We rent mixing-room equipment to car-body repair shops. We need an automatic paint tint dispenser that stores the tints, keeps them mixed and doses a colour recipe by weight. Our units are used by people who don't own them and move on to a new customer after each hire.

1. Volume is 300 machines a year. It is a middle-priced machine.
2. It holds 96 waterborne tints in one-litre containers that we refill and reuse, up to 125 kg of tint in all. It must work with up to 50 kg more tint on one side than on the other.
3. Tints must stay stirred day and night, unattended. Outlets must not clog and need no daily hand cleaning. Cans for clean and waste water stand beside the machine.
4. It doses into cups of up to 2 L, 3 kg, 150 mm across and 150 mm high, and weighs in steps of 0.01 g.
5. Any tint reaches the cup within 15 s.
6. The cup goes in at the front. One person swaps a container without tools.
7. Overall limits are 1,200 mm wide, 750 mm deep and 1,200 mm high, and 110 kg empty. It stands on our tables, 900 x 615 mm.
8. Supplies are 230 V through an IEC C14 inlet, at 250 W; air at 6 to 10 bar through a G1/4 port; and an RJ45 network socket.
9. Nobody may reach moving parts while it runs, and opening any door stops all drives. A spilled 2 L cup must stay away from the electrics.
10. Worn running parts and the main drive are changed at the customer's, with the tints left in place.
11. The maker is a sheet-metal and machining shop that also forms plastic sheet. It has no welding line, and we pay for injection tools only for parts needed by the ten thousand.

# The design

**1. Fitting 96 litres around one cup**

The containers need a cell of about 100 x 100 mm. In one flat layer that is 96 x 0.01 = 0.96 m², more than the 0.90 m² that the size limit allows. Stacked shelves would fit, but need a lift and 96 stirrers.

I choose a hollow wheel with a level axis. Turning it stirs every tint by tipping its container over, and brings any row to the top, outlet down. Scale and cup stand in the hollow.

- 24 rows of four bottles, 94 mm across, give a wheel 950 mm across its end rings.
- 32 rows of three would put the outer ends of the bottles at about 597 mm radius: 1,194 mm before any skin. It is too wide.
- 20 rows of five would add 100 mm of depth, reach the 750 mm limit, and shrink the hollow to about 165 mm radius at the valve tips. Scale, cup and dosing head don't fit in that.

**2. A wheel without a shaft**

The hub must stay open, so the end rings run on four grooved rollers, 34° either side of the bottom. A slewing bearing of this size would cost too much here.

- The wheel is about 35 kg by estimate. With 125 kg of tint it weighs 1,570 N, so each roller carries 1,570 / (4 cos 34°) = 473 N. Chain pull raises one rear roller to about 1 kN.
- Front grooves are 3.3 mm wide for a 3 mm ring and guide the wheel. Rear grooves are 6 mm, so the two ends don't fight.
- At 1 kN the contact pressure is √(333 N/mm x 115 GPa / (π x 21.9 mm)) = 750 MPa. That is high for the S355 ring, which may bed in and can't be changed with the tints in place. An endurance run must show its wear, or it needs harder steel. The rollers are C45.

**3. Turning it out of balance**

The surplus 50 kg acts at about 0.25 m: 50 x 9.81 x 0.25 = 123 N m. Driving two rollers by friction gives 2 x 473 x 0.15 = 142 N at the rim, against 123 / 0.475 = 259 N needed. It would slip.

A 05B chain runs round a 260-tooth ring on the rear of the wheel, from a 20-tooth sprocket and a 50:1 worm gearmotor, 650:1 in all.

- Torque: 0.38 x 50 x 0.65 x 13 x 0.97 = 156 N m rated.
- Speed: 2000 / 650 = 3 rpm, so half a turn takes 10 s.
- Chain pull: 156 / 0.331 = 470 N on a 4.4 kN chain.
- A spring brake holds the wheel. A sensor reads holes in the front ring, so backlash in the chain doesn't affect where a row stops.

**4. One dosing head for 96 valves**

Ninety-six electric valves would need 96 coils and a slip ring. Instead each container has a passive needle valve, and one head with one coil rises round its stem and lifts the needle 0.7 mm through the plastic wall. A spring of about 2 N shuts it.

Tint hangs in a film pouch inside the bottle, so no air reaches it when it is tipped over. The head blows 0.3 bar between bottle and pouch. Gravity alone gives 1300 x 9.81 x 0.25 = 3.2 kPa, about a tenth of that, and thick tints would crawl.

The head's 16 mm cylinder gives 120 N at 6 bar. The head lands on raised bridges in the drum strip, so the surplus force bypasses the valve. It floats 1.5 mm each way to find the stem.

**5. The carriage in the hub**

Four places along the axis could have four heads, but the cup would still have to move. So scale, cup and head travel together on two miniature rails, driven by an 8 mm lead screw. Travel is 350 mm: 300 between the first and last places, 35 more toward the door and 15 at the rear. The 120 N drive has to overcome only seals, cable drag and about 12 N for 12 kg at 1 m/s².

The scale takes 4.2 kg. Cup 3 kg, pan 0.5 kg and three rings 0.3 kg make 3.8 kg.

**6. Letting a container go, and keeping outlets clean**

Two fingers snap each valve into the drum strip. A hand lever for each container would mean 96 levers. Instead a 20 mm cylinder on the carriage, with 188 N at 6 bar, pushes a sleeve over the valve facing the side hatch. It closes the fingers, and a sprung ring pushes the container toward the user. A light barrier holds the wheel while a container stands out.

A small cup on a third cylinder washes any valve. Three brushes on the other side wipe the tips.

**7. Spills, doors and current**

- The hub tray has a rubber dam at each end: 340 x 550 x 14 mm, less the rails, is 2.5 L. A hose drains it through the base's floor. A sloping roof covers computer and gearmotor.
- The front door and the hatch each work two safety contacts. Two relays in series cut the drives, close the brake and vent the air.
- All loads at their peaks take 9.4 A at 24 V, or 226 W, from a 350 W supply.
- Cables and tubes climb behind the rear upright, enter the tray through its wall above spill level, and follow the carriage in a cable chain.

**How it is made**

- Frame, hub and carriage: laser-cut and folded sheet, mostly 1 to 2 mm, riveted or screwed, because there is no welding. Every bend has an inside radius of one thickness.
- Wheel: laser-cut rings in 3 mm S355, joined by 24 punched drum strips and 24 folded aluminium strips.
- Covers: vacuum-formed ABS with 3° draft. Front and rear come off one tool and differ in their cut-outs.
- Containers: 96 x 300 = 28,800 a year, which pays for an injection mould for the acetal valve body and a blow mould for the bottle. Needles and poles are cold-headed from magnetic stainless steel.
- Rollers, studs, pan and cup rings are turned; head, nut block and wash plate are milled.
- Bought: gearmotor, chain, bearings, rails, lead screw, cylinders, scale, supply, pouches.

**Order of assembly and service**

1. Rivet the base; fit sockets, pump, computer and the electrics cover.
2. Add uprights, rollers, idler, roof and feet.
3. Rivet the wheel in a jig and lower it onto the rollers.
4. Put the gearmotor in through the rear wall, close the chain and set the idler.
5. Build the hub on a bench, slide it in from the front and screw it down.
6. Fit brushes, guard, liners, wrap, electronics, covers and doors.
7. Snap in filled containers at the hatch, in opposite pairs.

With the rear cover off, the gearmotor leaves through a 302 x 126 mm opening while the wheel stays in; the wheel is chocked first, because its brake comes out too. Each roller turns on a shoulder screw drawn from outside, with the wheel chocked. The machine needs a chock of its own for this, to hold 158 N m and carry the wheel while a roller is out.

**Check against the brief**

1. Volume: the processes suit 300 a year. Price: not costed; the parts list must be priced before release.
2. 96 containers: met, 24 x 4. 125 kg: frame and feet to be load-tested. One litre each: missed slightly; a full pouch works out at 0.99 L. It must grow 0.3 mm all round, into the gap to the bottle: 570 cm² x 0.03 cm = 17 mL. Refilling: the valve unscrews, but how often film and fingers stand it is to be tested. 50 kg out of balance: not shown. It takes 123 of 156 N m, but 50 x 9.81 x 0.30 = 147 N m if ten neighbouring rows hold it all, which leaves 9 N m for the drag of rollers and brushes. That drag must be measured, and the gearing lowered if it is more. Half a wheel of the heaviest tint needs 62.5 x 9.81 x 0.257 = 158 N m, just over the rating, hence loading in pairs.
3. Stirring and clean outlets: to be tested. A full pouch has no air bubble to move the tint, and may need a loose stirrer. Water cans: met, with two unions in the rear wall.
4. Cup size: met, with 173 mm between pan and hood, 183 mm across and the rings taken off. Scale: 0.01 g steps, met. Smallest dose: to be tested, since thin tint could pass the 2 mm seat at up to 14 mL/s. That is 0.01 g in 0.6 ms, too fast for the coil, so thin tints need a smaller seat. A lower pressure alone won't do, as gravity still passes 0.01 g in about 2 ms.
5. 15 s: met by calculation, as 10 s for half a turn and 2 x 0.4 s for the head leave 4 s for run-up and stopping. The carriage must travel meanwhile, for 335 / 80 = 4.2 s.
6. Cup at the front: met. Swapping without tools: release force to be tested.
7. Size: met, about 1,055 x 650 x 1,065 mm of 1,200 x 750 x 1,200. Feet: met, 700 x 534 mm over their edges on 900 x 615. Mass: I budget 80 kg, but the pieces add up to about 92 kg by estimate, of 110 allowed; to be weighed. Moves between hires: not shown. It needs lifting points, and the chock must also hold the wheel down on its rollers.
8. Connections: met, C14, G1/4 and RJ45. 250 W: missed on paper, as 226 W at 90% efficiency is already 251 W. The controller must bar the 24 W dosing coil while the wheel turns: (226 - 24) / 0.9 = 224 W.
9. Doors cut all drives, but there is no guard lock, so the wheel's stopping time is to be tested. A hand crosses the 32 mm from hatch to bottles in 0.02 s at 1.6 m/s, so both doors need guard locks that open only at standstill. Spill: missed in part. The tray keeps 2.5 L off the electrics in the base, but the carriage's stepper stands in the tray, 3 mm above its floor, and a 2 L spill would wet its housing. Stepper and screw must rise 12 mm, clear of the 14 mm dams, and the cable that now crosses 3 mm above the stepper must go round it. The scale gets wet too, as its drip tray holds only about 0.2 L, and needs a housing sealed to IP65.
10. Drive and rollers: not met until the machine has its wheel chock. Changing a roller is also to be tested, as there is little room to draw the front screws behind the base's wall. Brushes leave through the door; changing lead nut, rails and cylinders is to be tried.
11. Maker's limits: met, with no welds and one injection-moulded piece. The head's rubber pad does need a small press mould for 300 a year.

**Open points**

The model below doesn't have these yet, and all are needed before release: guard locks, wheel chock, raised stepper, sealed scale, larger pouch, smaller seat for thin tints, coil lockout, lifting points.

design.py (build123d, millimetres) builds the pieces and their assembly, and ends with product, the parts list, where each made piece names the folder of its shop programs. Its other words: bodies: what moves as one, the first standing still; joins: how the copies of a body hold; joints: a tree, each at 0 in the pose drawn; stops: copies that meet at the end of a range; couples: gears, screws, belts and cables; followers: pushed along until they touch; springs: their two ends; cables: drawn only; order: each copy with the way it comes from, and how far; show: about six seconds of the product at work; slings: cloth or cord fast to two bodies; limbs: a latch, tab or flap that bends as part of its piece; yearly: how many are made in a year; spec: the ratings, loads, sizes and flows of such a product; drives: what moves each axis; tools: tool points with their payload; unit: two parts of one bought reducer or screw. Part 1 of 6:

FILE: design.py
"""Wheel-type paint tint dispenser: 96 one-litre containers in a hollow wheel, and a weighing and dosing carriage inside it.

Fixed pieces are drawn about the wheel's axis where it meets the base's front, carriage pieces about the scale's
axis at the height of the wheel's axis, and pieces of the wheel in the top row.
"""
import functools
import math

from build123d import *


X, Y, Z = Vector(1, 0, 0), Vector(0, 1, 0), Vector(0, 0, 1)
UP, DOWN = (Align.CENTER, Align.CENTER, Align.MIN), (Align.CENTER, Align.CENTER, Align.MAX)
BOTH = (-1, 1)


def polar(radius, degrees):
    return radius * math.cos(math.radians(degrees)), radius * math.sin(math.radians(degrees))


def tangent(radius, degrees, along):
    """A point on the tangent to a circle, so far anticlockwise from where it touches."""
    (x, z), (u, v) = polar(radius, degrees), polar(along, degrees + 90)
    return x + u, z + v


def at(x, y, z, out):
    """The place of a fastener: under its head, which looks along out."""
    return Location(Plane((x, y, z), z_dir=out))


def radial(radius, degrees, y):
    (x, z), (u, v) = polar(radius, degrees), polar(1, degrees)
    return at(x, y, z, (u, 0, v))


# ---------------------------------------------------------------- sizes
THIN, SHEET, PLATE = 1, 1.5, 2  # sheet thicknesses; every bend has an inside radius of one thickness
RIVET_HOLE, M3_CLEAR, M4_CLEAR, M5_CLEAR = 4.1, 3.4, 4.5, 5.5
CLINCH = {3: (4.2, 6.3, 1.5), 4: (5.4, 7.9, 2), 5: (6.4, 8.7, 2), 6: (8.7, 11, 4)}  # self-clinching nuts: shank, body, its height
M3_CLINCH, M4_CLINCH, M5_CLINCH, M6_CLINCH = (shank for shank, _, _ in CLINCH.values())

# Base
AXIS_H = 555
BASE_W, BASE_D, BASE_H = 750, 590, 155
FOOT_D, FOOT_H, FOOT_X, FOOT_Y = 40, 40, 330, 38
UNDER = FOOT_H - AXIS_H  # the base's underside
FLOOR = UNDER + SHEET
SIDE_X = BASE_W / 2
BUTTON_XS, BUTTON_Z, BUTTON_HOLE = (102, 192), -454, 19.2
SADDLE_ANGLE = 39.5  # below the axis, where the sides carry the wrap
SERVICE_AT, SERVICE_GAP, SERVICE_LAP = (256, -441), (376, 118), (14, 6)  # the way in to the board and the supply
VENT_YS, VENT_Z, VENT_SLOT, VENT_PITCH, VENTS = (168, 388), -420, (50, 3), 7, 16
DRAIN_D, DRAIN_YS = 10, (135, 285, 435)
MOTOR_GAP_AT, MOTOR_GAP, MOTOR_LAP, MOTOR_PANEL_ZS = (63, -441), (302, 126), (16, 6), (-440, -492)  # in the rear wall: the way out for the gearmotor, and in for the idler's key
ROOF_XS, ROOF_Z, ROOF_FALL, ROOF_EAVE = (-170, 208), -350, 5, 4  # over computer and gearmotor; it falls so many degrees and drips outside the rear wall

# Covers and wrap
COVER_WALL, COVER_EDGE, TOOL_FOOT = 3.5, -72, -90
RECESS_Z, RECESS_R, WINDOW_R, CHORD_Z = -4.5, 285, 272, 240
CONE_FOOT, CROWN, DOME_MID, SHOULDER = (287, 3), (324, 32), (425, 5), (504, -40)
COVER_DRAFT = 3
PLINTH_X, PLINTH_FACE, PLINTH_TOP, PLINTH_LOW, PLINTH_SLOPE, TONGUE_R = 380, 5, -335, -370, 30, 434
REAR_WINDOW, REAR_WINDOW_R = 420, 80
WRAP_R, WRAP_Y, WRAP_END, WRAP_WINDOW = 500, 54, 41, 22  # inside radius, front edge, angles of its ends and window
RIM_SCREW_Y, RIM_GRIP, RIM_ANGLES = 62, 5.4, range(-30, 211, 30)

# Doors
PANE, DOOR_R, DOOR_Y, SPLIT_Z = 4, 280, -2, -54
HINGE_X, HINGE_W, HINGE_LEAF, HINGE_T, HINGE_AXIS, HINGE_HOLES = 222, 43, 18.5, 4, 6, (32, 25)
HINGE_PLATE_W, HINGE_PLATE_T, HINGE_SPACER_T = 12.5, 3, 6  # behind a pane, narrower than the leaf in front of it
KNOB_Z, STRIKE_SIZE, STRIKE_DROP, STRIKE_T, STRIKE_SCREW_X, CATCH_HEAD, ACTUATOR_D = 262, (124, 33), 5.5, 3, 56, 3, 14
PANEL_SCREW_X, PANEL_SCREW_ZS = 166, (-138, -194)
HATCH_X, HATCH_Z, HATCH_Y, HATCH_ANGLE = 518, 136, 74, 28  # face, its half height, front cheek, where the flanges lie on the wrap
HATCH_GAP_Y, HATCH_GAP_Z, WINDOW_Y = 84, (-95, 120), 85
HATCH_HINGE_Z, HATCH_HINGE_YS, HATCH_KNOB_Z, LATCH_TOP, LATCH_W = -100, (150, 440), 170, 199, 110
MID_Y = BASE_D / 2

# Wheel
ROWS, PLACES, PLACE_PITCH, FIRST_Y = 24, 4, 100, 135
ROW_ANGLE = 360 / ROWS
WHEEL_Y = FIRST_Y + (PLACES - 1) * PLACE_PITCH / 2
DRUM_R, STRIP_W, STRIP_L, STRIP_LIP, STRIP_TAB = 276, 71.6, 408, 18, 26
STRIP_T = 1.2  # the sleeve lands on the rim of a valve's hole with its cylinder's whole force
VALVE_HOLE, BRIDGE_X, BRIDGE = 24, 22, (12, 4, 2)  # bridge: long, wide, high
RING_T, RING_IN, RING_OUT, RING_WINDOW, SPOKES, SPOKE_W = 3, 279, 475, (324, 436), 12, 18
RING_Y = WHEEL_Y - STRIP_L / 2  # the front ring's inner face
DRUM_RIVET, INDEX_R, INDEX_D, HOME_R = (13, 291), 288, 4, 312
HOLDER_R, HOLDER_W, HOLDER_PLAY, HOLDER_LIP, HOLDER_TAB, HOLDER_RIVET = 428, 110, 1.5, 8, 30, (25, 448)
PLACE_YS = [(k - (PLACES - 1) / 2) * PLACE_PITCH for k in range(PLACES)]
CRADLE_R, CRADLE_W, CRADLE_ANGLE, CRADLE_LEAD = 490, 380, 34, 92  # 2 clear of latched bottles; its straight ends begin so far below the axis
BEAM_X, BEAM_Y, BEAM_BODY, BEAM_HOLES = 489.5, 79, (484, 18, 32), 22  # the beam passes 3.5 outside the latched bottles at the hatch

# Container, measured outward from the drum's inner face
TIP_Z, STEM_D, FLANGE_Z, FLANGE_D, FLANGE_T, COLLAR_D, COLLAR_L = -42, 14, -5, 22, 1.5, 15, 9
CAP_D, CAP_UNDER, CAP_FLOOR, CAP_TOP, BOSS_TOP = 43, 12, 14, 28, 23
FINGER_W, FINGER_IN, FINGER_TIP, PILOT_R, BARB_R, BARB_Z, RIB_W, RIB_R = 7, 10, -2.4, 11.85, 12.7, -0.3, 3.8, 15  # two fingers catch under the drum strip, two ribs stand on it
COLLAR_RAMP = (0.15, 1)  # leads the collar into the head's bore, once the tapered stem has drawn the head to it
AIR_R, AIR_HOLE, AIR_GROOVE = 9.3, 1.7, 0.6
NECK_D, NECK_ROOT, NECK_LEAD, NECK_TURNS, THREAD_Z, THREAD_FLANK = 38, 35.8, 4, 1.5, 18.5, 30  # a 38 mm bottle thread: it climbs at 2 degrees and locks itself, and its 120 mm2 of flank carry 1.5 MPa
CAP_BORE, CAP_CREST, NECK_RIB, CAP_RIB = 38.2, 36.6, 0.8, 1.2  # the last two are the threads' widths at their crests
NECK_STEP_Z, NECK_STEP = 27.5, 1.5  # the pouch's skirt stands on this step
SHOULDER_D, SHOULDER_Z, WAIST_Z, BOTTLE_D, BOTTLE_TOP, BOTTLE_EDGE, BOTTLE_WALL = 80, 33, 83, 94, 210, 3, 1.4
POUCH_ROOM, FILM, SPOUT_Z, SPOUT_WALL = 2, 0.2, 16.2, 1
GASKET, GASKET_SQUEEZE, GASKET_SEAT = (38, 31, 2), 0.35, 37.7  # the bottle's mouth presses into it with 150 N; its seat keeps it in the cap at a refill
MOUTH_Z = CAP_FLOOR + GASKET[2] - GASKET_SQUEEZE
NEEDLE_D, NEEDLE_TOP, NEEDLE_LIFT = 8.5, -26, 0.7
SEAT_Z, SEAT_RIM, SEAL_D, SEAL_T, SEAL_SINK = -39.3, (1, 1.3), 4.5, 1.2, 0.12  # the spring presses the needle's rubber seal on a raised rim with 0.9 MPa
POLE_D, POLE_NOSE_D, POLE_BORE, POLE_WAY, POLE_SLOT, POLE_PRESS = 10.08, 8.4, 4.5, 2.8, (1.2, 3), 0.08
POLE_SEAT, SPRING_SEAT, POLE_TOP, POLE_GRIP = -21, -13, -11.5, 3  # the seat is straight so far, and has draft above
POLE_Z = NEEDLE_TOP + NEEDLE_LIFT

# Wheel bearings and drive
UPRIGHT_Y, UPRIGHT_FLANGE, UPRIGHT_TOP_X = 52, 26, 185
REAR_WEB = 2 * WHEEL_Y - UPRIGHT_Y - PLATE  # the rear upright's front face
ROLLER_ROOT, ROLLER_D, ROLLER_W, ROLLER_ANGLE, FRONT_GROOVE, REAR_GROOVE = 46, 56, 22.5, 34, 3.3, 6  # the front rollers guide the wheel along its axis
ROLLER_X, ROLLER_Z = polar(RING_OUT + ROLLER_ROOT / 2, ROLLER_ANGLE - 90)
AXLE_D, AXLE_SPAN, AXLE_SPACER, AXLE_TAP, ROLLER_PIN = 14, REAR_WEB - UPRIGHT_Y - PLATE, 12, 14, (10, 30)  # each roller runs on a shoulder screw, which is drawn from outside to change it
BEARING_BORE, BEARING_D, BEARING_W, CLIP_GROOVE, CLIP_T = 10, 26, 8, (27.2, 1.3), 1.2  # 6000-2RS, and a circlip DIN 472
LINK_PITCH, LINK_ROLLER, LINK_INSIDE, LINK_W, LINK_H, LINKS = 8, 5, 3, 6.4, 7.1, 284  # ISO 606 05B-1
BIG_TEETH, SMALL_TEETH, IDLER_TEETH, TOOTH_H, TOOTH_FLANK = 260, 20, 21, 2.8, 24
BIG_R, SMALL_R, IDLER_R = (LINK_PITCH / 2 / math.sin(math.pi / n) for n in (BIG_TEETH, SMALL_TEETH, IDLER_TEETH))
DRIVE_Z = -463
IDLER_SLOT_AT, IDLER_SLOT, IDLER_ANGLE = (-61, -391), 26, 30  # the slot's middle, length and slope; it takes up more than two links
IDLER_BORE, IDLER_BEARING, IDLER_W, IDLER_FLANGE, IDLER_GROOVE = 15, 32, 9, 36, (14.3, 1.1)  # 6002-2RS, and a circlip DIN 471


def chain_way(shift):
    """Clockwise from the front, with the idler so far up its slot: each wheel's centre, signed radius and teeth, the headings on which the chain comes and goes, and the free run that follows."""
    idler = tuple(a + b for a, b in zip(IDLER_SLOT_AT, polar(shift, IDLER_ANGLE)))
    wheels, runs = [((0, 0), BIG_R, BIG_TEETH), ((0, DRIVE_Z), SMALL_R, SMALL_TEETH), (idler, -IDLER_R, IDLER_TEETH)], []
    for (a, from_r, _), (b, to_r, _) in zip(wheels, wheels[1:] + wheels[:1]):
        run = math.sqrt(math.dist(a, b) ** 2 - (to_r - from_r) ** 2)
        runs.append((math.degrees(math.atan2(b[1] - a[1], b[0] - a[0]) + math.atan2(to_r - from_r, run)), run))
    return [(centre, r, teeth, come, come - math.copysign(math.copysign(1, r) * (come - go) % 360, r), run) for (centre, r, teeth), (come, _), (go, run) in zip(wheels, runs[-1:] + runs, runs)]


IDLER_SHIFT = 0
for _ in range(30):  # where the idler stands with a new chain
    IDLER_SHIFT += LINK_PITCH * (LINKS - sum(abs(come - go) * teeth / 360 + run / LINK_PITCH for _, _, teeth, come, go, run in chain_way(IDLER_SHIFT)))
CHAIN_WAY = chain_way(IDLER_SHIFT)  # it wraps the driving sprocket by 127 degrees
IDLER_X, IDLER_Z = CHAIN_WAY[2][0]
CHAIN_WHEEL_IN, CHAIN_WHEEL_T, CHAIN_WHEEL_SPACER, CHAIN_WHEEL_BOLT_R, CHAIN_WHEEL_BOLTS, DOWEL_D = 303, 2, 10, 314, 12, 6
REAR_RING_Y = WHEEL_Y + STRIP_L / 2 + RING_T  # its outer face
LINK_Y = REAR_RING_Y + CHAIN_WHEEL_SPACER + CHAIN_WHEEL_T / 2
SPROCKET_T, SPROCKET_L, SPROCKET_HUB = 2.8, 12, 30
GEAR_DEEP, GEAR_BOLT_X, GEAR_BOLT_ZS, GEAR_PILOT, SHAFT_D, KEY = 56, 27, (-27, 44), 58, 14, 5  # bolted through from behind; the sprocket passes the pilot's hole
CABLE_HOLE = (343, -412)
BRACE_FLANGE, BRACE_TOP, BRACE_HOLE = 24, -56, (554, -392)

# Hub
TRAY_Z, TRAY_X, TRAY_TOP, TRAY_EDGE, TRAY_SCREW_Y = -115, 172, -45, 206, 35
GUARD_Y, GUARD_R, GUARD_LOW = 8, 282, -112
REAR_Y, REAR_R = BASE_D - GUARD_Y - PLATE, 255
DIAGONAL, DIAGONAL_R = 143.5, 197  # the slanted side of the guard's opening, and the last brush
LINER_Z, SLOT_X, LINER_X = 209, 38, 210
LINER_KNEE = (-LINER_X, (DIAGONAL_R + polar(LINER_X, DIAGONAL)[0]) / math.sin(math.radians(DIAGONAL)))
LEFT_LINER = [(-SLOT_X, LINER_Z), (-76, LINER_Z), tangent(DIAGONAL_R, DIAGONAL, -78), LINER_KNEE, (-LINER_X, -8), (-195, -42)]
ROOF_LINER = [(171, 140), (155, 162), (82, LINER_Z), (SLOT_X, LINER_Z)]
SIDE_LINER = [(LINER_X, 27), (LINER_X, 83)]
CLEAT_X, CLEAT_W, CLEAT_LEG, CLEAT_SCREW_Y, CLEAT_HOLE, TAB_H, TAB_R = 61, 22, 30, 22, 12.5, 22, 3  # angles that hold the liners to the guard
SIDE_CLEAT_W, SIDE_CLEAT_HOLES, SIDE_CLEAT_HOLE = 46, (-13, 13), 15
BRUSH_ANGLES = [180, (180 + DIAGONAL) / 2, DIAGONAL]
BRUSH_W, BRUSH_L, BRUSH_BACK, BRUSH_STUD, BRUSH_R = 58, 326, 7, 8, DIAGONAL_R - 2 * SHEET  # the bracket lies inside the liner
BRUSH_YS, BRUSH_FOOT_X, BRUSH_KNOB_YS = (WHEEL_Y - BRUSH_L / 2, WHEEL_Y + BRUSH_L / 2), -184, (62, 22)  # both knobs are just behind the door
KEYHOLE = (5.4, 3.5, 6, 1.7)  # the stud that the bracket's rear end slides under: shank, neck, head, and the neck's length
LINER_RIM, LINER_EDGE, LINER_NOTCH = 32, -62, (68, (178, 535))  # behind the rim the liner leaves room to draw the brushes; the head's tube and lead rise through the notches
RAIL_X, RAIL_L, RAIL_Y, RAIL_H, RAIL_PITCH = 78, 520, 285, 16, 40  # miniature 15
BLOCK_YS, BLOCK_HOLES = (-50, 70), (25, 20)
SCREW_X, SCREW_Z, SCREW_L, SCREW_LEAD, BUFFER_X, BUFFER_H = 132, -91, 410, 8, 160, 8
TRAVEL = (-35, 315)
CHAIN_X, CHAIN_W, CHAIN_H, CHAIN_R, CHAIN_BEND_Y, CHAIN_FIXED_Y, CHAIN_END_Y = -138, 56, 24, 43, 88, 300, 20
LOOM_HOLE, STEPPER_HOLE = (545, -83), (545, -64)  # cables and tubes leave the tray through its walls, above any spill
DAM_T, DAM_H, SPILL_Y, SPILL_HOLE, SPILL_HOSE, KEY_HOLE = 6, 14, 66, 14, 12, 10  # the tray holds 2.5 L, and a hose drains it through the base's floor

# Carriage
DECK = TRAY_Z + RAIL_H  # its underside
CAR_X, CAR_FRONT, CAR_BACK, CAR_LIP_Z, CAR_LIP = 106, -88, 96, -31, 10
WALL_TOP, WALL_STEP, SHELF_X, SHELF_LIP = 80, (-24, 20), -170, 14
TIE_L, TIE_PLAY = 24, 0.1  # a tab of the right wall laps behind the lip
STIFFENER_T, STIFFENER_YS, STIFFENER_LOW = 6, (-78, 53), -92
POST_X, POST_RIB, POST_ZS = 66, 23, (-91, 152)
CHAIN_TOP = TRAY_Z + 2 * CHAIN_R + CHAIN_H
NUT_YS = (30, 60)
BUSH_Y = FIRST_Y + NUT_YS[0] + TRAVEL[0] - BUFFER_H
MOTOR_Y = FIRST_Y + NUT_YS[1] + TRAVEL[1] + BUFFER_H
SCALE_W, SCALE_TOP, SPIGOT_D = 120, -40, 12
PAN_D, PAN_TOP, PAN_T = 166, -19, 9
CUP_RING_D, CUP_RING_BORE, CUP_RING_H, CUP_RING_SEAT, CUP_RINGS = 122, 96, 17, 110, 3
DRIP_GAP, DRIP_STEP, DRIP_WALL, DRIP_COLLAR_R = 4, 4, 1.8, 22  # it lifts out inside the shield, and a step in its floor centres it on the scale
SHIELD_X, SHIELD_FRONT, SHIELD_BACK_X, SHIELD_LOW, SHIELD_TOP = 95, -88, 39, CAR_LIP_Z + 1, 146
SHIELD_BACK = CAR_BACK - PLATE
SHIELD_KNEE = SHIELD_BACK - (SHIELD_X - SHIELD_BACK_X)
HOOD_LOW, HOOD_TOP, HOOD_WALL, FUNNEL_R, FUNNEL_TOP_R, FUNNEL_TOP = 125, 156, 2, 26, 10, 190
BACK_TOP, BACK_TOP_X = 171, 68
GLAND_X, GLAND_Z, GLAND_Y, GLAND_W, GLAND_T, GLAND_HOLES = -152, 62, 76, 44, 4, 34
SIGNAL_X, SIGNAL_Z, SIGNAL_HOLE = -133, 17, 22  # the signal cables pass the gland plate apart from the tubes
HEAD_W, HEAD_LOW, HEAD_TOP, HEAD_FACET, HEAD_BACK, HEAD_LEG = 60, 192, 221, 21, 46, 14
HEAD_BORE, HEAD_LEAD, HEAD_PORT, HEAD_AIR, HEAD_TAIL = 15.6, 0.3, (11.5, 211.5), (9.7, 1.5), (91, 13.2)  # the tail's end and thickness
COIL_D, COIL_BORE, COIL_H, COIL_SLOT = 44, 14.6, 16, (10, 203.5)
PAD_D, PAD_T, PAD_SINK, PAD_PRESS, PAD_HOLE, PAD_HOLES = 28, 4, 6, 0.2, 1, 8  # soft, 30 Shore A: the valve's flange bends its two lips down by 0.7 to 1, with 30 to 50 N
ARM_T, ARM_TOP, SLIDE_T = 8, 173, 1
FLOAT_PIN, FLOAT_AT, FLOAT_HOLE, FLOAT_WASHER = (6, 16), (18, 82), 11, (20, 1.5)  # on two shoulder screws in foam bushes the head gives 1.5 each way; it slides on PTFE with 20 N, and has 0.2 to 0.7 of end play
HEAD_UNDER = ARM_TOP + SLIDE_T
TAIL_TOP = HEAD_UNDER + HEAD_TAIL[1]
LIFT = DRUM_R - BRIDGE[2] - HEAD_TOP  # the head lands on the drum strip's bridges, which take the cylinder's force past the valve
LIFT_STROKE, LIFT_BODY, LIFT_TOP, LIFT_GUIDE = 60, (64, 30, 93), 152, 135
LIFT_Y = CAR_BACK + PLATE + LIFT_BODY[1] / 2
SLEEVE_D, SLEEVE_L, SLEEVE_SLOT, SLEEVE_STROKE, SLEEVE_OUT = 25, 47, (6.2, 11.5, 36), 45, 20
SLEEVE_MOUTH, SLEEVE_BORE, SLEEVE_POCKET, SLEEVE_BASE, SNAP_GROOVE = (22.8, 5.5), 20, 18.8, 3, (21, 0.6)  # the mouth closes the barbs to 0.6 inside the strip's hole
SLEEVE_HOLE, STUD_HEAD, STUD_PLAY, STUD_KEY = 10, (13, 1.2), 0.15, 3  # on its stud, in a foam bush, the sleeve gives 1.2 each way
EJECTOR_Z, EJECTOR_L, EJECTOR_NOSE, EJECTOR_BORE, EJECTOR_PLAY, EJECTOR_STROKE = 32, 6, 17.5, 15.15, 0.1, 6  # it rides on the valve's collar, and so holds the mouth within 0.3 of the hole's axis
PUSH_BODY, PUSH_L, PUSH_BOLT = 36, 74.5, 12.75
SLEEVE_X = CAR_X + PUSH_L + 4.5 + SLEEVE_OUT
WASH_ANGLE, WASH_STROKE, WASH_BODY, WASH_FROM, WASH_L, WASH_OFF = 2 * ROW_ANGLE, 30, 29, 118, 52, -24
WASH_PLATE_U, WASH_PLATE_T, WASH_PLATE_V, WASH_CUP_D, WASH_CUP_L, JET_D = 173, 10, (-38, 18), 30, 43, 1
ISLAND_XS, ISLAND_YS, ISLAND_ZS = (CAR_X, 164), (-55, 15), (-66, -36)

# Electrics
BOX_X, BOX_YS, BOX_EAVE, BOX_TOP, BOX_FOOT = 322, (57, 513), -378, -360, (24, 70, 440)  # the wall's far face; the foot's width and ends
BOARD_AT, BOARD_SIZE, BOARD_T, BOARD_HOLES, BOARD_LIFT = (145, -441), (146, 110), 1.6, (136, 100), 8
BOARD_PLUGS = {"J1": (58, -38), "J2": (56, -16), "J3": (5, 41), "J4": (60.5, 29), "J5": (21, 50), "J6": (30, 41), "J7": (40, 41), "J8": (50, 41), "J9": (51, 50), "J10": (19, 41),
               "J11": (-43, 50), "J12": (-33, 50), "J13": (-22, 50), "J14": (-10, 50), "J15": (-39, 41), "J16": (-24, 41), "J17": (-10, 41)}
SUPPLY_AT, SUPPLY_SIZE, COMPUTER_AT, PUMP_AT, DUMP_AT = (332, -466), (220, 62, 31), (-112, 564), (-250, 568), (262, 568)
PUMP_PORTS = [(PUMP_AT[0] + u, PUMP_AT[1] + v) for v in (-7, 7) for u in (-16, 6)]  # wash water in and out, waste out and in
INLET_AT, NETWORK_AT, REGULATOR_AT = (486, -481), (484, -388), (563, -422)
LOCK_T, LUG_SHEET, NUT_H = 0.5, 0.8, 3.2

# ---------------------------------------------------------------- frames
HUB = Pos(0, 0, AXIS_H)
CAR = HUB * Pos(0, FIRST_Y, 0)
WHEEL = HUB * Pos(0, WHEEL_Y, 0)
WASH = Rot(0, -WASH_ANGLE, 0)  # in the carriage: x along the wash cup
FACING = Rot(90, 0, 0)  # turns a piece's z to the front
ABOUT = Pos(0, 2 * WHEEL_Y, 0) * Rot(0, 0, 180)  # from the front upright to the rear one
COVER_PLACES = [FACING, Pos(0, BASE_D, 0) * Rot(0, 0, 180) * FACING]
ROW_PLACES = [Rot(0, k * ROW_ANGLE, 0) for k in range(ROWS)]
CONTAINERS = [row * Pos(0, y, DRUM_R) for row in ROW_PLACES for y in PLACE_YS]
AXLES = [turn * Location(Plane((s * ROLLER_X, UPRIGHT_Y + PLATE, ROLLER_Z), x_dir=(-s * ROLLER_X, 0, -ROLLER_Z), z_dir=Y)) for turn in (Location(), ABOUT) for s in BOTH]
FEET = [turn * Pos(s * FOOT_X, FOOT_Y, UNDER) for turn in (Location(), ABOUT) for s in BOTH]
BRUSHES = [Pos(0, WHEEL_Y, 0) * Rot(0, 90 - a, 0) * Pos(0, 0, BRUSH_R + SHEET) for a in BRUSH_ANGLES]
DOOR_HINGES = [Pos(s * HINGE_X, DOOR_Y, SPLIT_Z) * FACING for s in BOTH]
HATCH_HINGES = [Location(Plane((HATCH_X + PANE, y, HATCH_HINGE_Z), x_dir=Y, z_dir=X)) for y in HATCH_HINGE_YS]
DOOR_KNOB = Pos(0, DOOR_Y, KNOB_Z) * FACING
HATCH_KNOB = Location(Plane((HATCH_X + PANE, MID_Y, HATCH_KNOB_Z), x_dir=Y, z_dir=X))
BLOCKS = [Pos(s * RAIL_X, y, TRAY_Z) for s in BOTH for y in BLOCK_YS]
IDLER = at(IDLER_X, REAR_WEB, IDLER_Z, -Y)
BOARD = Location(Plane((BOX_X + BOARD_LIFT, *BOARD_AT), x_dir=Y, z_dir=X))
SUPPLY = Location(Plane((BOX_X + SHEET, *SUPPLY_AT), x_dir=Y, z_dir=X))
# The earth studs are clinched into bare steel, and a spot 16 across round each is masked from the powder: beside the inlet, in the floor and in the service panel
EARTH_STUDS = [Location(Plane(p, x_dir=-Y, z_dir=out)) for p, out in (((SIDE_X, 480, -434), -X), ((337, 486, UNDER), Z), ((SIDE_X + SHEET, 274, -392), -X))]
HATCH_KNEE = tangent(WRAP_R + THIN + SHEET, HATCH_ANGLE, -16)
HATCH_SLOPE = math.degrees(math.atan2(HATCH_KNEE[1] - HATCH_Z, HATCH_KNEE[0] - HATCH_X)) - 90  # the angle of its normal


def on_slope(along, above=0):
    """A point on the hatch housing's upper slope, so far from the face."""
    x, z = tangent(above, HATCH_SLOPE, along)
    return HATCH_X + x, HATCH_Z + z


# ---------------------------------------------------------------- fasteners: each list gives the holes and the copies
SIDE_RIVETS = [at(s * 362, y, UNDER, -Z) for s in BOTH for y in (20, 200, 390, 570)]
FRONT_FLOOR_RIVETS = [at(x, FOOT_Y, UNDER, -Z) for x in (-295, -210, 210, 295)]
FRONT_SIDE_RIVETS = [at(s * SIDE_X, FOOT_Y, z, s * X) for s in BOTH for z in (-485, -400)]
UPRIGHT_RIVETS = [turn * p for turn in (Location(), ABOUT) for p in FRONT_FLOOR_RIVETS + FRONT_SIDE_RIVETS]
SADDLE_RIVETS = [radial(WRAP_R + THIN + SHEET, a, y) for a in (-SADDLE_ANGLE, 180 + SADDLE_ANGLE) for y in (100, MID_Y, 490)]
HATCH_RIVETS = [radial(WRAP_R + THIN + SHEET, s * HATCH_ANGLE, y) for s in BOTH for y in (100, 210, 380, 490)]
LATCH_RIVETS = [at(on_slope(90, SHEET)[0], MID_Y + s * 35, on_slope(90, SHEET)[1], radial(1, HATCH_SLOPE, 0).position) for s in BOTH]
RIM_SCREWS = [radial(WRAP_R + RIM_GRIP, a, y) for y in (RIM_SCREW_Y, BASE_D - RIM_SCREW_Y) for a in RIM_ANGLES]
STRIP_RIVETS = [at(s * DRUM_RIVET[0], e * (STRIP_L / 2 + RING_T), DRUM_RIVET[1], e * Y) for e in BOTH for s in BOTH]
HOLDER_RIVETS = [at(s * HOLDER_RIVET[0], e * (STRIP_L / 2 + RING_T), HOLDER_RIVET[1], e * Y) for e in BOTH for s in BOTH]
CHAIN_WHEEL_SCREWS = [Rot(0, (k + 0.5) * 360 / CHAIN_WHEEL_BOLTS, 0) * at(0, LINK_Y + CHAIN_WHEEL_T / 2, CHAIN_WHEEL_BOLT_R, Y) for k in range(CHAIN_WHEEL_BOLTS)]
DOWELS = [at(s * CHAIN_WHEEL_BOLT_R, LINK_Y + CHAIN_WHEEL_T / 2, 0, Y) for s in BOTH]
GEAR_SCREWS = [at(s * GEAR_BOLT_X, REAR_WEB + PLATE + GEAR_DEEP + 1.6, DRIVE_Z + z, Y) for s in BOTH for z in GEAR_BOLT_ZS]
GEAR_GRIP = 1.6 + GEAR_DEEP + PLATE
AXLE_SCREWS = [p * Pos(0, 0, -PLATE - 2) * Rot(180, 0, 0) for p in AXLES]
MOTOR_PANEL_SCREWS = [at(MOTOR_GAP_AT[0] + s * (MOTOR_GAP[0] + MOTOR_LAP[0] + 2) / 2, BASE_D + THIN, z, Y) for s in BOTH for z in MOTOR_PANEL_ZS]
ROOF_RIVETS = [at(x, REAR_WEB + PLATE + SHEET, ROOF_Z + 8, Y) for x in (-160, -10, 40)]
IDLER_SCREW = at(IDLER_X, REAR_WEB + PLATE + 2, IDLER_Z, Y)
CRADLE_SCREWS = [radial(CRADLE_R, s * ROLLER_ANGLE - 90, WHEEL_Y + e * PLACE_PITCH) * Rot(180, 0, 0) for s in BOTH for e in BOTH]
BRACE_RIVETS = [at(-TRAY_X - 15, REAR_WEB + PLATE + SHEET, z, Y) for z in (-150, -260, -370, -480)]
BRACE_WALL_RIVETS = [at(-TRAY_X - 15, BASE_D, z, Y) for z in (-410, -490)]
BRACE_SCREWS = [at(-TRAY_X - SHEET, y, z, -X) for y in (528, 562) for z in (-100, -66)]
BEAM_SCREWS = [at(WRAP_R + THIN, y, s * BEAM_HOLES / 2, X) for y in (BEAM_Y, BASE_D - BEAM_Y) for s in BOTH]
WHEEL_SENSORS = [at(x, RING_Y - RING_T - 3, z, Y) for x, z in (polar(INDEX_R, ROW_ANGLE / 2 - 90), polar(HOME_R, -ROW_ANGLE / 2 - 90))]
HOME_SENSOR = at(TRAY_X - 2.5, BUSH_Y + 33, -88, -X)
PANEL_HOLES = [at(s * PANEL_SCREW_X, DOOR_Y, z, -Y) for s in BOTH for z in PANEL_SCREW_ZS]
PANEL_SCREWS = [p * Pos(0, 0, 1) for p in PANEL_HOLES]
STANDOFF_SCREWS = [at(s * PANEL_SCREW_X, UPRIGHT_Y + PLATE, z, Y) for s in BOTH for z in PANEL_SCREW_ZS]
FRONT_TRAY_SCREWS = [at(x, TRAY_SCREW_Y, TRAY_Z, Z) for x in (-125, -40, 40, 125)]
TRAY_SCREWS = FRONT_TRAY_SCREWS + [ABOUT * p for p in FRONT_TRAY_SCREWS[1:3]] + [at(s * 100, 2 * WHEEL_Y - TRAY_SCREW_Y, TRAY_Z, Z) for s in BOTH]
RAIL_HOLES = [(k - 6) * RAIL_PITCH for k in range(13)]
RAIL_SCREWS = [at(s * RAIL_X, RAIL_Y + y, TRAY_Z + 5.5, Z) for s in BOTH for y in RAIL_HOLES[1::2]]
BUSH_BRACKET_SCREWS = [at(x, BUSH_Y - 16, TRAY_Z + PLATE, Z) for x in (118, 158)]
MOTOR_BRACKET_SCREWS = [at(x, MOTOR_Y - 16, TRAY_Z + PLATE, Z) for x in (118, 158)]
MOTOR_SCREWS = [at(SCREW_X + s * 15.5, MOTOR_Y, SCREW_Z + e * 15.5, -Y) for s in BOTH for e in BOTH]  # NEMA 17
BUFFERS = [at(BUFFER_X, BUSH_Y, SCREW_Z, Y), at(BUFFER_X, MOTOR_Y, SCREW_Z, -Y)]
CHAIN_FOOT_SCREWS = [at(CHAIN_X + s * 16, CHAIN_FIXED_Y - 8, TRAY_Z - PLATE, -Z) for s in BOTH]
GUARD_SCREWS = [at(s * 187, GUARD_Y, z, -Y) for s in BOTH for z in (-70, -96)]
REAR_TRAY_SCREWS = [at(s * 155, REAR_Y + PLATE, z, Y) for s in BOTH for z in (-70, -96)]


def on_liner(a, b):
    """The place of a cleat: midway between two corners of a liner's outer face, with z outward."""
    (x0, z0), (x1, z1) = a, b
    return Location(Plane(((x0 + x1) / 2, 0, (z0 + z1) / 2), x_dir=(x0 - x1, 0, z0 - z1), z_dir=(z1 - z0, 0, x0 - x1)))


CLEATS = [Pos(-CLEAT_X, 0, LINER_Z), Pos(CLEAT_X, 0, LINER_Z), on_liner(*ROOF_LINER[:2])]
SIDE_CLEAT = on_liner(*SIDE_LINER)
CLEAT_SCREWS = [p * Pos(0, CLEAT_SCREW_Y, 0) for p in CLEATS + [SIDE_CLEAT * Pos(x, 0, 0) for x in SIDE_CLEAT_HOLES]]
TAB_SCREW = at(-LINER_X - SIDE_CLEAT_HOLE, GUARD_Y - SHEET, 20, -Y)
LINER_SCREWS = [TAB_SCREW] + [p * at(0, GUARD_Y - SHEET, CLEAT_HOLE, -Y) for p in CLEATS] + [SIDE_CLEAT * at(x, GUARD_Y - SHEET, SIDE_CLEAT_HOLE, -Y) for x in SIDE_CLEAT_HOLES]
REAR_LINER_SCREWS = [at(x, REAR_Y + PLATE, z, Y) for x, z in ((-59, 194), (59, 194), (195, 55))]
LEFT_BLIND_SCREWS = [at(x, GUARD_Y, z, -Y) for x, z in ((-227, -23), (-240, -85))]
RIGHT_BLIND_SCREWS = [at(x, GUARD_Y, z, -Y) for x, z in ((213, 153), (260, -20))]
FRONT_COVER_SCREWS = [at(s * 104, -RECESS_Z, 249, -Y) for s in BOTH]
REAR_COVER_SCREWS = [at(polar(235, a)[0], BASE_D + RECESS_Z, polar(235, a)[1], Y) for a in range(0, 360, 90)]
BRUSH_STUDS = [at(0, y, 0, -Z) for y in (-150, 0, 150)]
BRUSH_NUTS = [b * p * Pos(0, 0, SHEET) for b in BRUSHES for p in BRUSH_STUDS]
FOOT_KNOB = at(BRUSH_FOOT_X, BRUSH_KNOB_YS[0], TRAY_TOP + SHEET, Z)
TOP_KNOB = radial(BRUSH_R, DIAGONAL, BRUSH_KNOB_YS[1]) * Rot(180, 0, 0)
FOOT_STUD = at(BRUSH_FOOT_X, BRUSH_YS[1] - 12, TRAY_TOP, Z)
SPILL_DRAIN = at(0, SPILL_Y, TRAY_Z, Z)
KEY_HOLES = [at(s * 45, FIRST_Y + e * 45, TRAY_Z, Z) for s in BOTH for e in BOTH]  # under the scale's screws
LOOM_GROMMET, STEPPER_GROMMET = at(PLATE - TRAY_X, *LOOM_HOLE, X), at(TRAY_X, *STEPPER_HOLE, X)
DOOR_HINGE_SCREWS, HATCH_HINGE_SCREWS = ({e: [h * Pos(s * HINGE_HOLES[0] / 2, e * HINGE_HOLES[1] / 2, HINGE_T) for h in hinges for s in BOTH] for e in BOTH} for hinges in (DOOR_HINGES, HATCH_HINGES))  # -1 fixed, 1 moving leaf
DOOR_STRIKE_SCREWS, HATCH_STRIKE_SCREWS = ([knob * Pos(s * STRIKE_SCREW_X, -3, 0) for s in BOTH] for knob in (DOOR_KNOB, HATCH_KNOB))
CATCHES = [knob * Pos(0, 0, -PANE - STRIKE_T - CATCH_HEAD) for knob in (DOOR_KNOB, HATCH_KNOB)]
BOARD_POSTS = [BOARD * Pos(s * BOARD_HOLES[0] / 2, e * BOARD_HOLES[1] / 2, -BOARD_LIFT) for s in BOTH for e in BOTH]
BOARD_SCREWS = [p * Pos(0, 0, BOARD_LIFT + BOARD_T) for p in BOARD_POSTS]
SUPPLY_SCREWS = [SUPPLY * Pos(s * (SUPPLY_SIZE[0] / 2 - 4), -s * 25, PLATE) for s in BOTH]
COMPUTER_SCREWS, PUMP_SCREWS, DUMP_SCREWS = ([at(x + s * dx, y, UNDER, -Z) for s in BOTH] for (x, y), dx in ((COMPUTER_AT, 40), (PUMP_AT, 20), (DUMP_AT, 20)))
BOX_FOOT_RIVETS = [at(BOX_X + 15, y, UNDER, -Z) for y in (100, 255, 410)]
BOX_LIP_RIVETS = [at(SIDE_X, y, BOX_TOP + 11, X) for y in (110, MID_Y, 480)]
INLET_SCREWS = [at(SIDE_X + 3, INLET_AT[0] + s * 20, INLET_AT[1], X) for s in BOTH]
SERVICE_SCREWS = [at(SIDE_X + SHEET, SERVICE_AT[0] + s * (SERVICE_GAP[0] + SERVICE_LAP[0]) / 2, SERVICE_AT[1] + e * 50, X) for s in BOTH for e in BOTH]
REGULATOR_SCREWS = [at(SIDE_X - SHEET, REGULATOR_AT[0] + s * 12, REGULATOR_AT[1] + 16, -X) for s in BOTH]
BUTTONS = [at(x, 0, BUTTON_Z, -Y) for x in BUTTON_XS]
WASH_PORTS = [at(x, BASE_D, -440, Y) for x in (-330, -300)]
NETWORK = at(SIDE_X, *NETWORK_AT, X)
# on the carriage
BLOCK_SCREWS = [b * at(s * BLOCK_HOLES[0] / 2, e * BLOCK_HOLES[1] / 2, RAIL_H + PLATE, Z) for b in BLOCKS for s in BOTH for e in BOTH]
SCALE_SCREWS = [at(s * 45, e * 45, DECK, -Z) for s in BOTH for e in BOTH]
BACK_RIVETS = [at(s * CAR_X, 76, z, s * X) for s, zs in ((-1, (-80, -25)), (1, (-80, -25, 15, 68))) for z in zs]
LIP_RIVETS = [at(90, CAR_FRONT, z, -Y) for z in (-62, -82)]
POST_RIVETS = [at(s * 52, CAR_BACK - PLATE, z, -Y) for s in BOTH for z in (-78, -2, 42, 90, 140)]
STIFFENER_X = CAR_X - PLATE - STIFFENER_T
STIFFENER_RIVETS = [at(STIFFENER_X, y, z, -X) for y, z in ((-68, 10), (-68, -60), (43, 10))]
GLAND_RIVETS = [at(-CAR_X, GLAND_Y - 13, z, -X) for z in (30, 70)]
SHIELD_SCREWS = [at(s * 25, SHIELD_BACK - THIN, z, -Y) for s in BOTH for z in (-12, 20)]
HOOD_SCREWS = [at(s * SHIELD_X, y, HOOD_LOW + 7, s * X) for s in BOTH for y in (-74, 20)]
NUT_BLOCK_SCREWS = [at(STIFFENER_X, y, -84, -X) for y in (NUT_YS[0] + 6, NUT_YS[1] - 14)]
NUT_SCREWS = [at(SCREW_X, NUT_YS[0] - 3.5, SCREW_Z + s * 8, -Y) for s in BOTH]
ISLAND_SCREWS = [at(STIFFENER_X, y, sum(ISLAND_ZS) / 2, -X) for y in (-45, 5)]
PUSH_SCREWS = [at(STIFFENER_X, s * PUSH_BOLT, e * PUSH_BOLT, -X) for s in BOTH for e in BOTH]
WASH_BRACKET_SCREWS = [at(CAR_X + PLATE, 31, z, X) for z in (38, 66)]
WASH_SCREWS = [WASH * at(u, -WASH_BODY / 2, WASH_OFF + v, -Y) for u, v in ((WASH_FROM + 16, -11), (WASH_FROM + 40, 11))]
WASH_ROD_SCREW = WASH * at(WASH_PLATE_U + WASH_PLATE_T, 0, WASH_OFF, X)
WASH_CUP_SCREWS = [WASH * at(WASH_PLATE_U, s * 10, 0, -X) for s in BOTH]
CHAIN_END_SCREWS = [at(CHAIN_X + s * 16, CHAIN_END_Y - 8, CHAIN_TOP + PLATE, Z) for s in BOTH]
LIFT_STUDS = [at(s * 12.5, CAR_BACK - PLATE, LIFT_TOP - z, Y) for s in BOTH for z in (14, LIFT_BODY[2] - 15)]
LIFT_NUTS = [p * Pos(0, 0, 2 * PLATE + LIFT_BODY[1] - 5) for p in LIFT_STUDS]
SCALE_GROMMET = at(-80, CAR_BACK, -62, Y)
ARM_SCREWS = [at(s * 12, LIFT_Y, ARM_TOP, Z) for s in BOTH]
HEAD_SCREWS = [at(s * FLOAT_AT[0], FLOAT_AT[1], ARM_TOP + FLOAT_PIN[1], Z) for s in BOTH]
GLAND, SIGNAL_GROMMET = at(GLAND_X, GLAND_Y, GLAND_Z, -Y), at(SIGNAL_X, GLAND_Y, SIGNAL_Z, -Y)
GLAND_SCREWS = [at(GLAND_X + s * GLAND_HOLES / 2, GLAND_Y - GLAND_T, GLAND_Z + e * GLAND_HOLES / 2, -Y) for s in BOTH for e in BOTH]
SPARE_PORTS = [at(x, GLAND_Y, z, -Y) for x, z in ((-121, 75), (-121, 58), (-167, 26), (-167, 9))]
COUPLING = Location(Plane((-65, SHIELD_BACK - 26, 107), x_dir=Z, z_dir=(-1, 1, 0)))  # on the shield's left corner
COUPLING_SCREWS = [COUPLING * at(0, s * 8, -THIN, -Z) for s in BOTH]


def fitting(x, y, z, out, tube):
    """The place of a swivel elbow: its port looks along out, and its tube leaves along tube."""
    return Location(Plane((x, y, z), x_dir=tube, z_dir=out))


PUSH_ELBOWS = [fitting(CAR_X + 8, -PUSH_BODY / 2, 0, -Y, -Z), fitting(CAR_X + PUSH_L - 8, -PUSH_BODY / 2, 0, -Y, (-2, 0, -1))]
WASH_ELBOWS = [WASH * fitting(u, -WASH_BODY / 2, WASH_OFF, -Y, way) for u, way in ((WASH_FROM + 6, radial(1, 90 - WASH_ANGLE, 0).position), (WASH_FROM + WASH_L - 20, radial(1, -90 - WASH_ANGLE, 0).position))]
LIFT_ELBOWS = [fitting(LIFT_BODY[0] / 2, LIFT_Y + y, LIFT_TOP - z, X, -Z) for y, z in ((6, 10), (-6, LIFT_BODY[2] - 10))]
HEAD_ELBOW = fitting(HEAD_PORT[0], HEAD_BACK, HEAD_PORT[1], Y, (1, 0, -0.8))
FEED_PORT = WASH * fitting(WASH_PLATE_U + WASH_PLATE_T / 2, 0, WASH_PLATE_V[1], Z, -X)
DRAIN_ELBOW = WASH * fitting(WASH_PLATE_U + WASH_PLATE_T + 15, -WASH_CUP_D / 2 + 1, 0, -Y, -Z)


# ---------------------------------------------------------------- helpers
def front(y):
    """A plane for sketches in x and z."""
    return Plane.XZ.offset(-y)


def side(x):
    """A plane for sketches in y and z."""
    return Plane.YZ.offset(x)


def level(z):
    return Plane.XY.offset(z)


def outline(plane, points, radius=0):
    """A polygon, with its corners rounded."""
    with BuildSketch(plane) as sketch:
        with BuildLine():
            Polyline(*points, close=True)
        make_face()
        if radius:
            fillet(sketch.vertices(), radius)
    return sketch.sketch


def corners(sketch, *points):
    return [sketch.vertices().sort_by_distance((*p, 0))[0] for p in points]


def folded(plane, points, t):
    """The section of a folded sheet: one face follows the points, and the metal lies to their left."""
    path = [Vector(*p) for p in points]
    ways = [(b - a).normalized() for a, b in zip(path, path[1:])]
    lefts = [Z.cross(w) for w in ways]
    other = [p + (a + b) * t / (1 + a.dot(b)) for p, a, b in zip(path, lefts[:1] + lefts, lefts + lefts[-1:])]
    with BuildSketch(plane) as sketch:
        with BuildLine():
            Polyline(*path, *other[::-1], close=True)
        make_face()
        for k in range(1, len(path) - 1):
            outside, inside = (path[k], other[k]) if ways[k - 1].cross(ways[k]).Z > 0 else (other[k], path[k])
            fillet(corners(sketch, (inside.X, inside.Y)), t)
            fillet(corners(sketch, (outside.X, outside.Y)), 2 * t)
    return sketch.sketch


def holes(places, d, depth=8, above=1):
    """Drills the piece in hand under each fastener's head."""
    with Locations(*[p * Pos(0, 0, above) for p in places]):
        Cylinder(d / 2, depth + above, align=DOWN, mode=Mode.SUBTRACT)


def block(xs, ys, zs, mode=Mode.ADD):
    """A box between limits, added to the piece in hand or cut from it."""
    with Locations(tuple(sum(v) / 2 for v in (xs, ys, zs))):
        Box(*(abs(v[1] - v[0]) for v in (xs, ys, zs)), mode=mode)


def pin(place, d, low, high, mode=Mode.ADD):
    """A cylinder along a place's z."""
    with Locations(place * Pos(0, 0, low)):
        Cylinder(d / 2, high - low, align=UP, mode=mode)


def turned(points):
    """A piece of revolution about z, from (radius, z) points."""
    with BuildPart() as part:
        revolve(outline(Plane.XZ, points), axis=Axis.Z)
    return part.part


O = Location()
CUT = Mode.SUBTRACT


# ---------------------------------------------------------------- base
def idler_slot(y, width):
    with BuildSketch(front(y)) as sketch:
        with Locations(IDLER_SLOT_AT):
            SlotCenterToCenter(IDLER_SLOT, width, rotation=IDLER_ANGLE)
    return sketch.sketch

def make_base_tray():
    top = UNDER + BASE_H
    with BuildPart() as part:
        extrude(folded(side(-SIDE_X), [(0, top), (0, UNDER), (BASE_D, UNDER), (BASE_D, top)], SHEET), BASE_W, dir=X)
        holes(SIDE_RIVETS + UPRIGHT_RIVETS + BOX_FOOT_RIVETS + BRACE_WALL_RIVETS, RIVET_HOLE)
        holes(FEET, 9, above=3)
        holes(BUTTONS, BUTTON_HOLE)
        holes(WASH_PORTS, 12.2)
        holes(COMPUTER_SCREWS + PUMP_SCREWS + DUMP_SCREWS, M3_CLEAR)
        holes(MOTOR_PANEL_SCREWS, M4_CLINCH)
        holes(EARTH_STUDS[1:2], 4, depth=0, above=SHEET)
        holes([Pos(0, y, FLOOR) for y in DRAIN_YS], DRAIN_D)
        holes([Pos(0, SPILL_Y, FLOOR)], SPILL_HOSE + 1)
        with BuildSketch(front(BASE_D)):
            with Locations(MOTOR_GAP_AT):
                RectangleRounded(*MOTOR_GAP, 5)
        extrude(amount=SHEET, mode=CUT)
    return part.part


def make_motor_panel():
    with BuildPart() as part:
        with BuildSketch(front(BASE_D)):
            with Locations(MOTOR_GAP_AT):
                RectangleRounded(*(gap + 2 * lap for gap, lap in zip(MOTOR_GAP, MOTOR_LAP)), 4)
        extrude(amount=-THIN)
        holes(MOTOR_PANEL_SCREWS, M4_CLEAR)
    return part.part


def make_drip_roof():
    face, eave = REAR_WEB + PLATE, BASE_D + ROOF_EAVE
    with BuildPart() as part:
        extrude(folded(side(ROOF_XS[0]), [(face, ROOF_Z + 16), (face, ROOF_Z), (eave, ROOF_Z - (eave - face) * math.tan(math.radians(ROOF_FALL)))], SHEET), ROOF_XS[1] - ROOF_XS[0], dir=X)
        holes(ROOF_RIVETS, RIVET_HOLE)
    return part.part


def base_side(s):
    knee_along = (polar(WRAP_R + THIN + SHEET, -SADDLE_ANGLE)[0] - SIDE_X) / math.sin(math.radians(SADDLE_ANGLE))
    path = [(SIDE_X - 24, FLOOR), (SIDE_X, FLOOR), *(tangent(WRAP_R + THIN + SHEET, -SADDLE_ANGLE, a) for a in (-knee_along, 11))]
    with BuildPart() as part:
        extrude(folded(front(3), [(s * x, z) for x, z in path][::s], SHEET), BASE_D - 6, dir=Y)
        for ys in ((0, HATCH_Y), (BASE_D - HATCH_Y, BASE_D)):  # room for the covers
            block((-WRAP_R, WRAP_R), ys, (UNDER + BASE_H, 0), CUT)
        holes(SIDE_RIVETS + UPRIGHT_RIVETS + SADDLE_RIVETS, RIVET_HOLE)
    return part.part


def make_left_side():
    return base_side(-1)


def make_right_side():
    with BuildPart() as part:
        add(base_side(1))
        with BuildSketch(side(SIDE_X)):
            with Locations(INLET_AT):
                RectangleRounded(28, 48, 2)  # IEC 60320 C14 module
            with Locations(SERVICE_AT):
                RectangleRounded(*SERVICE_GAP, 5)
        extrude(amount=-SHEET, mode=CUT)
        holes(INLET_SCREWS, M3_CLINCH)
        holes(SERVICE_SCREWS, M4_CLINCH)
        holes(BOX_LIP_RIVETS, RIVET_HOLE)
        holes(EARTH_STUDS[:1], 4, depth=0, above=SHEET)
        holes([NETWORK], 20.4)
        holes(REGULATOR_SCREWS, M4_CLEAR)
        holes([at(SIDE_X, *REGULATOR_AT, X)], 14)
    return part.part


def make_service_panel():
    with BuildPart() as part:
        with BuildSketch(side(SIDE_X)):
            with Locations(SERVICE_AT):
                RectangleRounded(*(gap + 2 * lap for gap, lap in zip(SERVICE_GAP, SERVICE_LAP)), 4)
            with Locations([(y, VENT_Z) for y in VENT_YS]), GridLocations(VENT_PITCH, 0, VENTS, 1):
                SlotOverall(*VENT_SLOT, rotation=90, mode=CUT)
        extrude(amount=SHEET)
        holes(SERVICE_SCREWS, M4_CLEAR)
        holes(EARTH_STUDS[2:], 4, depth=0, above=SHEET)
    return part.part


def upright(windows):
    """The front one's shape; its flanges point away from the wheel."""
    inside, back, top, edge = SIDE_X - SHEET, UPRIGHT_Y + PLATE, TRAY_Z - PLATE, UPRIGHT_Y + PLATE - UPRIGHT_FLANGE
    bend = 2 * PLATE
    with BuildPart() as part:
        with BuildSketch(front(UPRIGHT_Y)):
            half = [(348, FLOOR + bend), (348, FLOOR + 12), (inside - bend, FLOOR + 12), (inside - bend, -382), (320, -372), (UPRIGHT_TOP_X + 12, top - 20), (UPRIGHT_TOP_X, top - bend)]
            Polygon(*half, *[(-x, z) for x, z in half[::-1]], align=None)
            for window in windows:
                add(outline(Plane.XY, window, 12), mode=CUT)
        extrude(amount=PLATE, dir=Y)
        extrude(folded(side(-348), [(edge, FLOOR), (back, FLOOR), (back, FLOOR + 8)], PLATE), 2 * 348, dir=X)
        extrude(folded(side(-UPRIGHT_TOP_X), [(back, top - 8), (back, top), (edge, top)], PLATE), 2 * UPRIGHT_TOP_X, dir=X)
        for s in BOTH:
            extrude(folded(level(FLOOR + 12), [(s * inside, edge), (s * inside, back), (s * (inside - 8), back)][::s], PLATE), -382 - FLOOR - 12, dir=Z)
        holes(FRONT_FLOOR_RIVETS + FRONT_SIDE_RIVETS, RIVET_HOLE)
        holes(FEET[:2], 9, above=6)
        holes(AXLES[:2], 10.2)
    return part.part


UPRIGHT_WINDOW = [(60, -160), (140, -160), (140, -222), (200, -222), (255, -350), (240, -475), (60, -475)]
REAR_WINDOWS = [[(-50, -160), (-140, -160), (-140, -222), (-200, -222), (-255, -350), (-240, -475), (-70, -475), (-70, -345), (-50, -320)],
                [(20, -160), (155, -160), (155, -335), (20, -335)], [(215, -285), (255, -365), (240, -475), (215, -475)]]  # seen from behind; they leave metal round the idler and under the brace


def make_front_upright():
    with BuildPart() as part:
        add(upright([[(s * x, z) for x, z in UPRIGHT_WINDOW] for s in BOTH]))
        holes([at(CABLE_HOLE[0], UPRIGHT_Y, CABLE_HOLE[1], -Y)], 32)
        holes(FRONT_TRAY_SCREWS, M4_CLINCH)
        holes(STANDOFF_SCREWS, M4_CLEAR)
        holes(WHEEL_SENSORS, 8.2, depth=30)
    return part.part


def make_rear_upright():
    with BuildPart() as part:
        add(ABOUT * upright(REAR_WINDOWS))
        holes([at(CABLE_HOLE[0], REAR_WEB, CABLE_HOLE[1], -Y)], 32)
        holes(TRAY_SCREWS[4:], M4_CLINCH)
        holes([at(0, REAR_WEB, DRIVE_Z, -Y)], GEAR_PILOT + 0.2)
        holes(GEAR_SCREWS, M6_CLINCH, depth=GEAR_GRIP)
        holes(BRACE_RIVETS + ROOF_RIVETS, RIVET_HOLE)
        extrude(idler_slot(REAR_WEB, 9), PLATE, dir=Y, mode=CUT)
    return part.part


def make_brace():
    """Ties the hub tray to the rear upright and the base's rear wall, so that the hub does not sway along its axis."""
    face, wall, low, knee, ear = REAR_WEB + PLATE, BASE_D - SHEET, FLOOR + 8, UNDER + BASE_H - 6, TRAY_Z - 22
    tip, bend, rear = -TRAY_X - BRACE_FLANGE, 2 * SHEET, REAR_Y - 6
    with BuildPart() as part:
        edge = [(face + bend, low), (wall - bend, low), (wall - bend, knee + 3), (rear, knee + 30), (rear, BRACE_TOP), (face + bend, BRACE_TOP)]
        extrude(outline(side(-TRAY_X), edge), SHEET, dir=-X)
        block((tip, 0), (face, face + UPRIGHT_FLANGE + 1), (TRAY_Z - 9, TRAY_Z + 2), CUT)  # round the upright's top flange
        extrude(folded(level(low), [(tip, face), (-TRAY_X, face), (-TRAY_X, face + 8)], SHEET), ear - low, dir=Z)
        extrude(folded(level(low), [(-TRAY_X, wall - 8), (-TRAY_X, wall), (tip, wall)], SHEET), knee - low, dir=Z)
        holes(BRACE_RIVETS + BRACE_WALL_RIVETS, RIVET_HOLE)
        holes(BRACE_SCREWS, M4_CLEAR)
        holes([at(-TRAY_X, *BRACE_HOLE, X), LOOM_GROMMET], 28)
    return part.part


ROLLER_FACE, AXLE_SHOULDER, CLIP_Z = AXLE_SPACER - 3.5, AXLE_SPACER + 2 * BEARING_W, AXLE_SPACER - CLIP_GROOVE[1]
ROLLER_END = ROLLER_FACE + ROLLER_W
AXLE_CORE, AXLE_DRILL, DRILL_POINT = 6.8, AXLE_TAP + 3, 0.5 / math.tan(math.radians(70))
AXLE_ENDS = [at(0, 0, AXLE_SHOULDER, -Z), at(0, 0, AXLE_SPAN - AXLE_SHOULDER, Z)]
GROOVE_AT = RING_Y - RING_T / 2 - UPRIGHT_Y - PLATE
SEAT_R = (BEARING_D - 0.01) / 2  # M7, for an outer ring that turns
ROLLER_INSIDE = [(11.5, ROLLER_END), (11.5, AXLE_SHOULDER), (SEAT_R, AXLE_SHOULDER), (SEAT_R, ROLLER_FACE + 0.4), (BEARING_D / 2 + 0.4, ROLLER_FACE)]
AXLE_HOLES = [at(AXLE_D / 2, 0, AXLE_SPAN / 2 + s * PLACE_PITCH, X) for s in BOTH]  # for the cradle


def make_roller_axle():
    with BuildPart() as part:
        pin(O, AXLE_D, AXLE_SHOULDER, AXLE_SPAN - AXLE_SHOULDER)
        chamfer(part.edges().filter_by(GeomType.CIRCLE), 0.3)
        holes(AXLE_ENDS, 8, depth=AXLE_TAP)
        holes(AXLE_ENDS, AXLE_CORE, depth=AXLE_DRILL)
        with Locations(*[p * Pos(0, 0, -AXLE_DRILL) for p in AXLE_ENDS]):
            Cone(0, AXLE_CORE / 2, DRILL_POINT * AXLE_CORE, align=DOWN, mode=CUT)
        holes(AXLE_HOLES, 4, depth=AXLE_D)
    return part.part


def roller_outside(groove):
    r, flank = ROLLER_D / 2, [(ROLLER_D / 2, groove / 2 + 0.8), (ROLLER_D / 2 - 0.8, groove / 2), (ROLLER_ROOT / 2, groove / 2)]
    return [(r - 0.5, ROLLER_FACE), (r, ROLLER_FACE + 0.5), *[(u, GROOVE_AT - v) for u, v in flank], *[(u, GROOVE_AT + v) for u, v in flank[::-1]], (r, ROLLER_END - 0.5), (r - 0.5, ROLLER_END)]


def roller(groove):
    """Its two bearings lie between a shoulder and a circlip."""
    with BuildPart() as part:
        revolve(outline(Plane.XZ, roller_outside(groove) + ROLLER_INSIDE), axis=Axis.Z)
        pin(O, CLIP_GROOVE[0], CLIP_Z, AXLE_SPACER, CUT)
    return part.part


def make_front_roller():
    return roller(FRONT_GROOVE)


def make_rear_roller():
    return roller(REAR_GROOVE)


IDLER_SEAT = REAR_WEB - LINK_Y - IDLER_W / 2
IDLER_CLIP, IDLER_END, IDLER_FIT = IDLER_SEAT + IDLER_W, IDLER_SEAT + IDLER_W + 3, IDLER_BORE / 2 - 0.005  # h6, for an inner ring that stands still
IDLER_STUD_PROFILE = [(IDLER_FIT - 0.5, IDLER_END), (IDLER_FIT, IDLER_END - 0.5), (IDLER_FIT, IDLER_SEAT), (9.5, IDLER_SEAT), (9.5, IDLER_SEAT - 1), (IDLER_FLANGE / 2 - 0.5, IDLER_SEAT - 1), (IDLER_FLANGE / 2, IDLER_SEAT - 1.5), (IDLER_FLANGE / 2, 0)]


def make_idler_stud():
    """A screw from behind clamps its flange to the rear upright, anywhere along the slot."""
    with BuildPart() as part:
        revolve(outline(Plane.XZ, [(4, IDLER_END), *IDLER_STUD_PROFILE, (4, 0)]), axis=Axis.Z)
        add(ring(IDLER_FLANGE, IDLER_GROOVE[0], IDLER_CLIP, IDLER_CLIP + IDLER_GROOVE[1]), mode=CUT)
    return part.part
